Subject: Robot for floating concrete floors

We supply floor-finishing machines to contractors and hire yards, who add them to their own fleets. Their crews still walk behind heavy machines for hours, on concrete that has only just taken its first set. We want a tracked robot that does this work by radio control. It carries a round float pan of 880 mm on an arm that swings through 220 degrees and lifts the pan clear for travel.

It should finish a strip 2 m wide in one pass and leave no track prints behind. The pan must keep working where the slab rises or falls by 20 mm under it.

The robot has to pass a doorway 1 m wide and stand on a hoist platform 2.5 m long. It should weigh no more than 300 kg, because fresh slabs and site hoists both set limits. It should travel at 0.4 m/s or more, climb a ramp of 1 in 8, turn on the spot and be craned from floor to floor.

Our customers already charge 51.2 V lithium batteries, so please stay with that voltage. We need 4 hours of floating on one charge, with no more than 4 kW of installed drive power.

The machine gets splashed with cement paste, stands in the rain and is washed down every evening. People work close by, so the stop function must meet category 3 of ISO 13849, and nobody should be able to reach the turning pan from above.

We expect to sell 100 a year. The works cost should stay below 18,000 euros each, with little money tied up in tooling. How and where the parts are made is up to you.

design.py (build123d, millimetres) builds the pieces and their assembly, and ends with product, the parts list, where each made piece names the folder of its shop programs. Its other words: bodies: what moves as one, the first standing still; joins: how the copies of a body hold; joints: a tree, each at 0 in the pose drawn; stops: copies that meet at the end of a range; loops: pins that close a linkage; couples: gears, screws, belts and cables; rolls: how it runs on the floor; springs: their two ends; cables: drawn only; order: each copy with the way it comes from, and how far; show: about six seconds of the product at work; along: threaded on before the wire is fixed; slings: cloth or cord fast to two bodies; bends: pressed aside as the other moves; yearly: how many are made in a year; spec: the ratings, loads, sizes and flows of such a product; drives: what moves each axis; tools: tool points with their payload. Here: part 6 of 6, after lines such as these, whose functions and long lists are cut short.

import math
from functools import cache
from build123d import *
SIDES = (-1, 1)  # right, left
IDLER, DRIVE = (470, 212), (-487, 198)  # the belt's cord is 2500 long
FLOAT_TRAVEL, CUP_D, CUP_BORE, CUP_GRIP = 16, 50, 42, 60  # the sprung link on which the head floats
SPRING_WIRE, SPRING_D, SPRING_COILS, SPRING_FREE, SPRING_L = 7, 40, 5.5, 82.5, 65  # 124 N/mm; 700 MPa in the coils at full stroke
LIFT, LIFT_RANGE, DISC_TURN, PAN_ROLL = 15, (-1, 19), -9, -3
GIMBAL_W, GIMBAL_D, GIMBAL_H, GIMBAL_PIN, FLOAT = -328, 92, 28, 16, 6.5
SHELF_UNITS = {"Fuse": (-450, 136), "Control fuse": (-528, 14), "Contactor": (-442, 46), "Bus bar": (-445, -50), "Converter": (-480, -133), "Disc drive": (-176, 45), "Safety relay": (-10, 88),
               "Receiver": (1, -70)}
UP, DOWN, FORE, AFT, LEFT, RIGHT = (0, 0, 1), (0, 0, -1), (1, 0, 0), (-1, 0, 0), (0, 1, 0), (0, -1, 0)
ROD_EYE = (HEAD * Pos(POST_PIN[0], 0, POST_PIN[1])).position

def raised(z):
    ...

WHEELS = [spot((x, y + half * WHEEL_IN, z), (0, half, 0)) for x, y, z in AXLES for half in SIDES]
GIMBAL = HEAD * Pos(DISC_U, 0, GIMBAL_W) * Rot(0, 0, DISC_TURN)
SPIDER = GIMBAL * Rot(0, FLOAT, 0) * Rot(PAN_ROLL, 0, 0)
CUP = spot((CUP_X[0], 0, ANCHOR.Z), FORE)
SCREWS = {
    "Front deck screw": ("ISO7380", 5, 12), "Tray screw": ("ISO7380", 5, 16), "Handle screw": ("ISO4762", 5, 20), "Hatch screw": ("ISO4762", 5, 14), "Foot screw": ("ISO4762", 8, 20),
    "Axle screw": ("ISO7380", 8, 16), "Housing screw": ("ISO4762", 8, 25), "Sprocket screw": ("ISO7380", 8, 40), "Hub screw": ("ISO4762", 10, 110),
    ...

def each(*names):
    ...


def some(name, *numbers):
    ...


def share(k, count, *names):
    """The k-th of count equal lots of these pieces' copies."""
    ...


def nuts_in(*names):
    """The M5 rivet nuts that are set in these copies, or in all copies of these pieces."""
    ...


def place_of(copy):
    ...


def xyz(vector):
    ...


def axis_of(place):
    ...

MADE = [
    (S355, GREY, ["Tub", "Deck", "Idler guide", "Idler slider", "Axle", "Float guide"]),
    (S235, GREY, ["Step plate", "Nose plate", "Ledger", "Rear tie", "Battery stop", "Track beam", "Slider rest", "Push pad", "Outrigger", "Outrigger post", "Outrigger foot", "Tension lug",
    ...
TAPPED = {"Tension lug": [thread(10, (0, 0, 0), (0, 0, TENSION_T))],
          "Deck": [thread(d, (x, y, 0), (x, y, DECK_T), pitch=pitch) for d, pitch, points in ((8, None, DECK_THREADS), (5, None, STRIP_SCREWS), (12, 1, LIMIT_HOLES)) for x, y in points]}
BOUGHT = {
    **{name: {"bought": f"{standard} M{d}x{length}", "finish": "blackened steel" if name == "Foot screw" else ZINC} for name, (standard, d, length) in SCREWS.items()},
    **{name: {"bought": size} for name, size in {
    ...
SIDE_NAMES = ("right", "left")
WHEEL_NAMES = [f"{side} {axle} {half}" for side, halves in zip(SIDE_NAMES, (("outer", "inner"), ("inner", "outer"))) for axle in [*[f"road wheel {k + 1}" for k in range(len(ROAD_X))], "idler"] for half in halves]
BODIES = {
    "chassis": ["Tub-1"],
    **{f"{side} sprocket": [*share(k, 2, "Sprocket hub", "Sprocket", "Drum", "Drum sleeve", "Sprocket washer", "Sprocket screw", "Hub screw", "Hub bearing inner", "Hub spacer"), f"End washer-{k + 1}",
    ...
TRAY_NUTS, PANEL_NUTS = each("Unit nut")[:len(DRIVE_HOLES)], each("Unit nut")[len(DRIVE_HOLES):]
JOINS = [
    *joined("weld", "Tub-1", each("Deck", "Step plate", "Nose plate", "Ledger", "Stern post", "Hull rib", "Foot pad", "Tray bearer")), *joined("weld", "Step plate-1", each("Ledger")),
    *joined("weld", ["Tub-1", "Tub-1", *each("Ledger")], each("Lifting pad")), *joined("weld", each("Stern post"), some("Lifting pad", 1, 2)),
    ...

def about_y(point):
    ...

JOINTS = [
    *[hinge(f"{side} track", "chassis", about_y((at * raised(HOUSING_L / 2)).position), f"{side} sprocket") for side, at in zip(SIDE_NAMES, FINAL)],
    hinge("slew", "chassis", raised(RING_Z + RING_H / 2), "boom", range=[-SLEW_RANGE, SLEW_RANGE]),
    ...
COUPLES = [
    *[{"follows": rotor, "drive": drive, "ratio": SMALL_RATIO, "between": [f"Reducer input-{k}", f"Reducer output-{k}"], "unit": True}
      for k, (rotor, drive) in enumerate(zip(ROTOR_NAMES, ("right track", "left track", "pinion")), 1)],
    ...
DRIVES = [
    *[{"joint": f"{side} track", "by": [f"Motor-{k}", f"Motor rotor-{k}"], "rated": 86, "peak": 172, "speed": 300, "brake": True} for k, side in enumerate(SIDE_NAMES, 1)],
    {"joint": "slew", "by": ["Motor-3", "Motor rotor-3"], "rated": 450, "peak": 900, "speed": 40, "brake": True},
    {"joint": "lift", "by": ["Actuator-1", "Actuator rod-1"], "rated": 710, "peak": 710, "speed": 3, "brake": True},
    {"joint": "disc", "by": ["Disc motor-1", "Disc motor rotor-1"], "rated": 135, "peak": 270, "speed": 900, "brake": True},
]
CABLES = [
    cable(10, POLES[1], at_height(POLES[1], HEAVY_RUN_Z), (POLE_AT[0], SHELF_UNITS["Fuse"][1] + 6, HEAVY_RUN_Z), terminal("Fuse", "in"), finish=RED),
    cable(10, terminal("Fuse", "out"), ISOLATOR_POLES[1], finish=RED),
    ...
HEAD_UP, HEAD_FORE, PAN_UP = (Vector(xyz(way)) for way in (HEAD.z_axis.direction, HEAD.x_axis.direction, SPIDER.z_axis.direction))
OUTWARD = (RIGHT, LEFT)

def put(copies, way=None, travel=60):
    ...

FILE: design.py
def axially(copies, travel=45, sense=1):
    """Steps that put these copies in along their own z: one step for each direction."""
    ways = {}
    for copy in copies:
        ways.setdefault(tuple(round(sense * v, 4) + 0.0 for v in place_of(copy).z_axis.direction), []).append(copy)
    return [put(lot, way, travel) for way, lot in ways.items()]


def screws(*names):
    return [step for name in names for step in axially(each(name), SCREWS[name][2] + 3)]


def group(name, steps, way=None, travel=100):
    return [{"group": name, "steps": steps}, put(f"@{name}", way, travel)]


def gearmotor(k):
    return [put([f"Reducer-{k}", f"Reducer output-{k}", f"Reducer input-{k}"]), put([f"Motor-{k}", f"Motor rotor-{k}"], FORE, 45), *axially(share(k - 1, 3, "Motor screw"), 23)]


def wheels_of(k, outer):
    """The numbers of one track's outer or inner wheels, the idler last."""
    return range(k * len(WHEELS) // 2 + 1, (k + 1) * len(WHEELS) // 2 + 1)[k if outer else 1 - k::2]


def bearing(name, k):
    return [f"{name} bearing inner-{k}", f"{name} bearing outer-{k}"]


def wheels_on(numbers):
    """Each wheel gets its bearings, pressed by their outer rings, goes on its axle and is screwed there."""
    steps = []
    for k in numbers:
        way = place_of(f"Wheel-{k}").z_axis.direction
        steps += group(WHEEL_NAMES[k - 1], [put(f"Wheel-{k}"), put(bearing("Wheel", 2 * k - 1), -way, 20), put(f"Wheel spacer-{k}", way, 25), put(bearing("Wheel", 2 * k), way, 20)], way, 40)
    return [*steps, *axially(some("Axle washer", *numbers), 20), *axially(some("Axle screw", *numbers), 30)]


def track_frame(k):
    """It goes on with its inner wheels only."""
    lot, out, wheels = lambda name: share(k, 2, name), OUTWARD[k], wheels_of(k, False)
    slider = [put(lot("Idler slider")), put(lot("Axle")[-1], out, 140), put(lot("Push pad"), UP), *wheels_on(wheels[-1:])]
    frame = [put(lot("Track beam")), put(lot("Axle")[:-1], out, 140), put(lot("Slider rest"), UP), put(lot("Idler guide"), UP), put(lot("Tension lug"), UP), put(lot("Outrigger post"), UP),
             put(lot("Outrigger"), UP), put(lot("Locating foot") + lot("Outrigger foot"), OUTWARD[1 - k]), *wheels_on(wheels[:-1]), *group(f"{SIDE_NAMES[k]} slider", slider, FORE),
             put(lot("Clamp screw"), out, 15), put(lot("Tension nut"), UP), put(lot("Tension bolt"), AFT, 125)]
    return [put(lot("Foot dowel"), out, 20), *group(f"{SIDE_NAMES[k]} track frame", frame, out), *axially(lot("Foot screw"), 23)]


def final_drive(k):
    """The hub stands on the press inside its housing, and each bearing is pressed on by its inner ring. The finished cartridge slides onto the reducer's shaft."""
    lot, out, inward = lambda name: share(k, 2, name), OUTWARD[k], OUTWARD[1 - k]
    cartridge = [put(lot("Drive housing")), put(lot("Hub seal"), out, 15), put(lot("Sprocket hub"), out, 85), put(bearing("Hub", 2 * k + 1), inward, 80), put(lot("Hub spacer"), inward, 65),
                 put(bearing("Hub", 2 * k + 2), inward, 25)]
    return [{"group": f"{SIDE_NAMES[k]} gearmotor", "steps": gearmotor(k + 1)}, {"put": [f"@{SIDE_NAMES[k]} gearmotor"], "path": [xyz(Vector(inward) * 75), [-380, 0, 0]]},
            *group(f"{SIDE_NAMES[k]} housing", cartridge, out),
            *[{"put": [copy], "path": [xyz(Vector(out) * 28), [0, 0, math.copysign(60, place_of(copy).position.Z - DRIVE[1])]]} for copy in lot("Housing screw")]]


def belt_on(k):
    """The sprocket and its drums are laid into the belt. With the idler drawn back, which gives 58 mm of slack, both slide on from the side until the horns meet the inner wheels;
    the outer wheels follow, so no horn passes over a wheel."""
    lot, out, inward = lambda name: share(k, 2, name), OUTWARD[k], OUTWARD[1 - k]
    sprocket = [put(lot("Sprocket")), put(lot("Drum")[0], inward), put(share(2 * k, 4, "Drum sleeve"), inward, 30), put(lot("Drum")[1], out), put(share(2 * k + 1, 4, "Drum sleeve"), out, 30)]
    belt = [put(lot("Belt")), *group(f"{SIDE_NAMES[k]} sprocket", sprocket, Vector(FORE).rotate(Axis.Y, 20), 150)]
    return [*group(f"{SIDE_NAMES[k]} belt", belt, out, 200), put(lot("Sprocket washer"), out), put(lot("Sprocket screw"), out), put(f"End washer-{k + 1}", out), put(f"Lock washer-{k + 1}", out),
            put(lot("Hub screw"), out, 115), *wheels_on(wheels_of(k, True))]


# The spindle's bearings are pressed on like the hubs', before the reducer goes on.
DISC_DRIVE = [
    put("Spindle housing-1"), put("Spindle seal-1", -HEAD_UP, 15), put("Spindle-1", -HEAD_UP, 105), put(bearing("Spindle", 1), HEAD_UP, 110), put("Spindle spacer-1", HEAD_UP, 90),
    put(bearing("Spindle", 2), HEAD_UP, 30), put(each("Disc reducer", "Disc reducer output", "Disc reducer input"), HEAD_UP, 70), *screws("Disc reducer screw"),
    put("End washer-3", -HEAD_UP, 110), put("Lock washer-4", -HEAD_UP, 110), put("Spindle screw-1", -HEAD_UP, 130), put(each("Disc motor", "Disc motor rotor"), HEAD_UP), *screws("Disc motor screw")]
SPIDER_STEPS = [
    put("Spider-1"), put("Spider cap-1", PAN_UP), *axially(["Grease nipple-1"], 20),
    *[step for k in range(1, 5) for step in group(f"blade {k}", [put(f"Blade-{k}"), put(f"Blade bar-{k}", PAN_UP), put(f"Spider arm-{k}", PAN_UP), put(share(k - 1, 4, "Blade screw"), PAN_UP, 33)],
                                                  place_of(f"Spider arm-{k}").z_axis.direction)],
    put(each("Arm set screw"), PAN_UP), put(each("Arm nut"), PAN_UP), {"group": "pan", "steps": [put("Pan-1"), put(each("Pan lug"), PAN_UP)]},
    {**put("@pan", -PAN_UP), "turn": {**axis_of(SPIDER), "angle": 12}}, put(each("Pan screw"), PAN_UP)]
HEAD_STEPS = [
    put("Head base-1"), put(each("Guard stringer"), -HEAD_UP), put(each("Guard rib"), -HEAD_UP), put(each("Hanger"), HEAD_UP), put(each("Arm"), HEAD_UP), put("Pivot tube-1", LEFT, 225),
    *group("lift post", [put("Head tie-1"), put(each("Lift post"), HEAD_UP), put("Lamp bracket-1", -HEAD_UP)], HEAD_UP, 260), *axially(each("Pivot bush"), 30), *axially(nuts_in("Arm"), 15),
    *group("disc drive", DISC_DRIVE, HEAD_UP, 400), *screws("Cartridge screw"), put("Work lamp-1", RIGHT), *axially(some("Bracket screw", 1, 2), 19),
    put("Gimbal boot-1", -HEAD_UP, 70), {"group": "gimbal", "steps": [put("Gimbal ring-1"), *axially(each("Gimbal bush"), 20)]},
    {**put("@gimbal", -HEAD_UP), "turn": {**axis_of(GIMBAL * about_y((0, 0, 0))), "angle": -FLOAT}}, *axially(each("Gimbal pin"), 200),
    *group("spider", SPIDER_STEPS, -PAN_UP), *axially(each("Trunnion pin"), 45), *axially(each("Trunnion keeper"), 20), *screws("Trunnion screw"),
    *group("guard", [put("Guard-1"), put("Guard rim-1", -HEAD_UP)], HEAD_UP, 500), put(each("Guard clamp"), HEAD_UP), *screws("Guard screw"),
    put(some("Handle", 5, 6), HEAD_UP), *axially(share(1, 2, "Handle screw"), 23)]
# The loop is built on the bench, with the cables in their sleeve. Their upper ends are led through the guide as the cabinet comes down, and its neck enters the hub.
LOOP_STEPS = [
    put("Loop sleeve-1"), *[put(jaw, place_of(jaw).x_axis.direction, 6) for jaw in each("Loop clamp")], *axially(each("Loop nut"), 8),
    *group("loop drum", [put("Loop drum-1"), put("Loop hub-1", UP)], UP), *axially(each("Loop screw, thread lock")[:2], 23),
    put("Loop tray-1", DOWN, 100), *axially(each("Loop screw, thread lock")[2:], 23)]
CABINET_STEPS = [
    put(each("Post shoe")), put(each("Rear post", "Front post"), UP), put(each("Mid rail"), UP), put(each("Cross tube", "Rear cross tube"), UP), put(each("Nose post"), UP), put(each("Top rail"), UP),
    put("Switch plate-1", AFT), put("Switch box-1", AFT), put("Brow bar-1", FORE), put("Lid rim-1", UP),
    *axially(nuts_in("Rear post", "Front post", "Nose post", "Top rail", "Mid rail", "Cross tube", "Rear cross tube"), 15),
    put("Front wall-1", FORE), *screws("Wall screw"), put(each("Buffer"), FORE), *screws("Buffer screw"), put("Key switch-1", FORE, 25), put("Panel nut-3", AFT, 25),
    {"put": ["Cable guide-1"], "path": [[0, 0, 90], [-15, 0, 0], [0, 0, 120]]}, *screws("Guide screw"), put(each("Guide nut"), UP, 15), put("Cable grommet-1", UP, 130)]
ORDER = [
    put("Tub-1"), put("Nose plate-1", UP, 200), put(each("Stern post", "Hull rib", "Tray bearer"), UP, 230), *axially(each("Foot pad"), 20),
    put("Rear tie-1", UP), put("Step plate-1", UP, 70), put(each("Ledger"), UP), put(each("Lifting pad"), UP), put("Deck-1", UP), put(each("Battery stop"), UP),
    *axially(nuts_in("Ledger", "Rear tie", "Stern post", "Tray bearer"), 15), put(each("Deck trim", "Pinion seal"), UP, 15),
    *[{"put": share(k, 2, "Cable cleat"), "path": [xyz(Vector(out) * -40), [-780, 0, 0]]} for k, out in enumerate(OUTWARD)], *screws("Cleat screw"),
    *track_frame(0), *track_frame(1),
    {"group": "slew gearmotor", "steps": [*gearmotor(3), put("Reducer spacer-1", UP), *screws("Reducer screw")]}, {"put": ["@slew gearmotor"], "path": [[0, 0, -54], [-620, 0, 0]]},
    put(each("Spacer dowel"), UP, 25), *screws("Spacer screw"),
    *axially(each("Socket"), 25), *[{"put": [f"Panel nut-{k + 1}"], "path": [xyz(Vector(OUTWARD[1 - k]) * 80), [0, 0, 80]]} for k in range(2)], put(each("Limit switch"), UP), put(each("Limit nut"), UP, 30),
    *group("drive tray", [put("Drive tray-1"), *axially(TRAY_NUTS, 15), put(each("Servo drive"), UP), *screws("Drive screw")], UP, 170), *screws("Tray screw"),
    *final_drive(0), *final_drive(1), put("Front deck-1", UP), *screws("Front deck screw", "Nose screw"), put(some("Handle", 1, 2), UP), *axially(share(0, 2, "Handle screw"), 23),
    *belt_on(0), *belt_on(1),
    *axially(each("Lifting plug"), 20), *group("gear case", [put("Gear floor-1"), put("Gear wall-1", UP), put("Gear seal-1", UP)], UP), *screws("Strip screw"),
    put("Pinion-1", UP), put("Pinion washer-1", UP, 15), put("Lock washer-3", UP, 15), *screws("Pinion screw"), put(each("Slewing ring inner", "Slewing ring outer"), UP), *screws("Inner ring screw"),
    *group("turntable", [put("Turntable-1"), put(each("Limit cam"), DOWN), put("Skirt-1", DOWN)], UP), *screws("Turntable screw"), put("Grease nipple-2", UP, 20),
    *group("boom frame", [put("Boom base-1"), put(each("Boom cheek"), UP), put(each("Boom tie"), UP, 150), put(each("Anchor lug", "Cable ledge"), UP, 100),
                          put("Float guide-1", UP), put("Sensor bracket-1", UP)], UP),
    *screws("Boom screw"), put("Float bush-1", AFT, 80), put("Float bush-2", FORE, 20), put("Float spring-1", AFT, 70), put("Float washer-1", AFT, 20), put("Float rod-1", AFT, 142), put("Clevis-1", FORE, 25),
    put("Landing sensor-1", UP), put(some("Bracket screw", 3, 4), LEFT, 19),
    put(each("Loop standoff"), UP, 15), *group("slew loop", LOOP_STEPS, AFT, 400), *screws("Loop tray screw, thread lock"),
    put(each("Actuator", "Actuator rod"), UP, 130), put("Clevis screw-1", RIGHT), put("Eye nut-1", LEFT, 20),
    *group("head", HEAD_STEPS, FORE, 300), put("Pivot pin-1", RIGHT, 240), put(each("Axle washer")[-1], LEFT), put(each("Axle screw")[-1], LEFT), put("Eye screw-1", RIGHT), put("Eye nut-2", LEFT, 20),
    *group("hood", [put("Hood side-1"), put("Hood front-1", HEAD_FORE), put("Hood back-1", -HEAD_FORE), put("Hood side-2", LEFT), put("Hood roof-1", HEAD_UP)], HEAD_UP, 460), *screws("Hood screw"),
    put("Battery-1", UP), put(each("Battery rod"), UP, 15), *group("battery clamp", [put("Battery bar-1"), put("Battery pad-1", DOWN)], UP), put(each("Battery nut"), UP, 25),
    *group("cabinet", CABINET_STEPS, UP, 400), *[{"put": each("Shoe screw")[k::2], "path": [[0, 0, 45], xyz(Vector(out) * 60)]} for k, out in enumerate(OUTWARD)],
    *screws("Loop hub screw, thread lock"),
    {"group": "boom cover", "steps": [put("Boom roof-1"), put(each("Right boom side", "Left boom side"), DOWN)]},
    {"put": ["@boom cover"], "path": [[0, 0, 10], [30.5, 0, 0], [0, 0, 45], [35, 0, 0], [120, 0, 260], [0, 0, 200]]},
    {"group": "tail cover", "steps": [put("Tail roof-1"), put(each("Tail side"), DOWN), put("Tail end-1", AFT)]}, {"put": ["@tail cover"], "path": [[0, 0, 10], [-102, 0, 0], [0, -400, 0]]},
    *screws("Cover screw"), put("Name plate-1", RIGHT), *screws("Plate screw"),
    *group("electrical panel", [put("Electrical panel-1"), put(PANEL_NUTS + each("Riser trim", "Neck trim"), UP, 15), put(each(*SHELF_UNITS), UP), *screws("Unit screw"),
                                put(each("Board standoff"), UP), put("Controller board-1", UP), *screws("Board screw")], UP),
    *screws("Shelf screw"), *[step for k, out in enumerate(OUTWARD) for step in [
        put(f"Side panel-{k + 1}", out, 40), put(share(k, 2, "Blanking plug"), out), put(f"Hatch frame-{k + 1}", out), *axially(share(k, 2, "Panel screw", "Hatch frame screw"), 19),
        put(f"Hatch-{k + 1}", out), put(f"Handle-{k + 3}", out), *axially(share(k, 2, "Hatch screw"), 17)]],
    put(each("Stop button", "Charge socket"), AFT), {"put": some("Panel nut", 6, 7), "path": [[46, 0, 0], [0, 0, 90]]}, {"put": ["Isolator-1"], "path": [[72, 0, 0], [0, 0, 100]]}, put("Panel nut-8", AFT),
    *group("rear wall", [put("Rear wall-1"), put("Wall seal-1", FORE, 20), put(each("Wall spacer"), FORE, 20)], AFT), *screws("Rear wall screw"), put(each("Rear standoff"), AFT), put("Rear panel-1", AFT, 80), *screws("Rear screw"),
    *group("lid", [put("Lid-1"), put(each("Lid seal", "Lid spacer"), DOWN, 20), put(each("Beacon", "Beacon lens"), UP), put("Antenna-1", UP), put(some("Panel nut", 4, 5), DOWN)], UP), *screws("Lid screw"),
]

TRAVEL, SWEEP = -240, 35  # degrees of the sprockets, as the robot backs away from the finished strip, and of the boom to each side
TURN = -360  # the disc turns counterclockwise seen from above, so that the blades push into the pan's lugs
SHOW = [
    {"move": {"lift": LIFT, "float": 0, "pan pitch": -FLOAT, "pan roll": -PAN_ROLL}, "seconds": 1.2},
    {"move": {"disc": TURN, "slew": SWEEP, "float": -FLOAT_TRAVEL / 2}, "seconds": 1},
    {"move": {"disc": 4 * TURN, "slew": -SWEEP, "float": -FLOAT_TRAVEL / 2, "right track": TRAVEL / 2, "left track": TRAVEL / 2}, "seconds": 2, "steady": True},
    {"move": {"disc": 7 * TURN, "slew": SWEEP, "float": -FLOAT_TRAVEL / 2, "right track": TRAVEL, "left track": TRAVEL}, "seconds": 2, "steady": True},
    {"move": {"disc": 8 * TURN, "slew": 0, "float": 0}, "seconds": 1},
    {"move": {"lift": 0, "float": 0, "pan pitch": 0, "pan roll": 0}, "seconds": 1},
]

product = {
    "name": "Tracked concrete floating robot",
    "yearly": 100,
    "pieces": {**{name: {"folder": name.lower().replace(" ", "_"), "material": material, "finish": finish, **({"threads": TAPPED[name]} if name in TAPPED else {})}
                  for material, finish, names in MADE for name in names}, **BOUGHT},
    "bodies": BODIES,
    "joins": JOINS,
    "joints": JOINTS,
    "stops": [*[{"joint": "pan pitch", "at": at, "between": ["Gimbal ring-1", "Spindle-1"]} for at in (-2 * FLOAT, 0)],
              *[{"joint": "pan roll", "at": s * FLOAT - PAN_ROLL, "between": ["Spider-1", "Gimbal ring-1"]} for s in SIDES],
              {"joint": "float", "at": 0, "between": ["Float washer-1", "Float guide-1"]}, {"joint": "float", "at": -FLOAT_TRAVEL, "between": ["Clevis-1", "Float guide-1"]}],
    "springs": [{"copy": "Float spring-1", "from": ["float rod", xyz(CUP.position)], "to": ["boom", xyz((CUP * raised(SPRING_L)).position)]}],
    "bends": [["Gimbal boot-1", "Spindle-1"], ["Gear seal-1", "Turntable-1"]],
    "slings": [["Loop sleeve-1", "chassis", "boom"]],
    "loops": [{"between": ["actuator rod", "head"], "at": xyz(ROD_EYE), "axis": LEFT}],
    "couples": COUPLES,
    "drives": DRIVES,
    "tools": [{"on": "Pan-1", "at": xyz(place_of("Pan-1").position), "payload_kg": 0}],
    "rolls": {"along": FORE, "wheels": [[WHEEL_NAMES[k - 1], f"Wheel-{k}"] for k in (5, 18)], "driven_by": WHEEL_NAMES[4]},
    "cables": CABLES,
    "order": ORDER,
    "show": SHOW,
    "spec": {"size": [2200, 880, None], "grams": 300000, "volts": 51.2, "watts": 4000, "run_hours": 4},
}
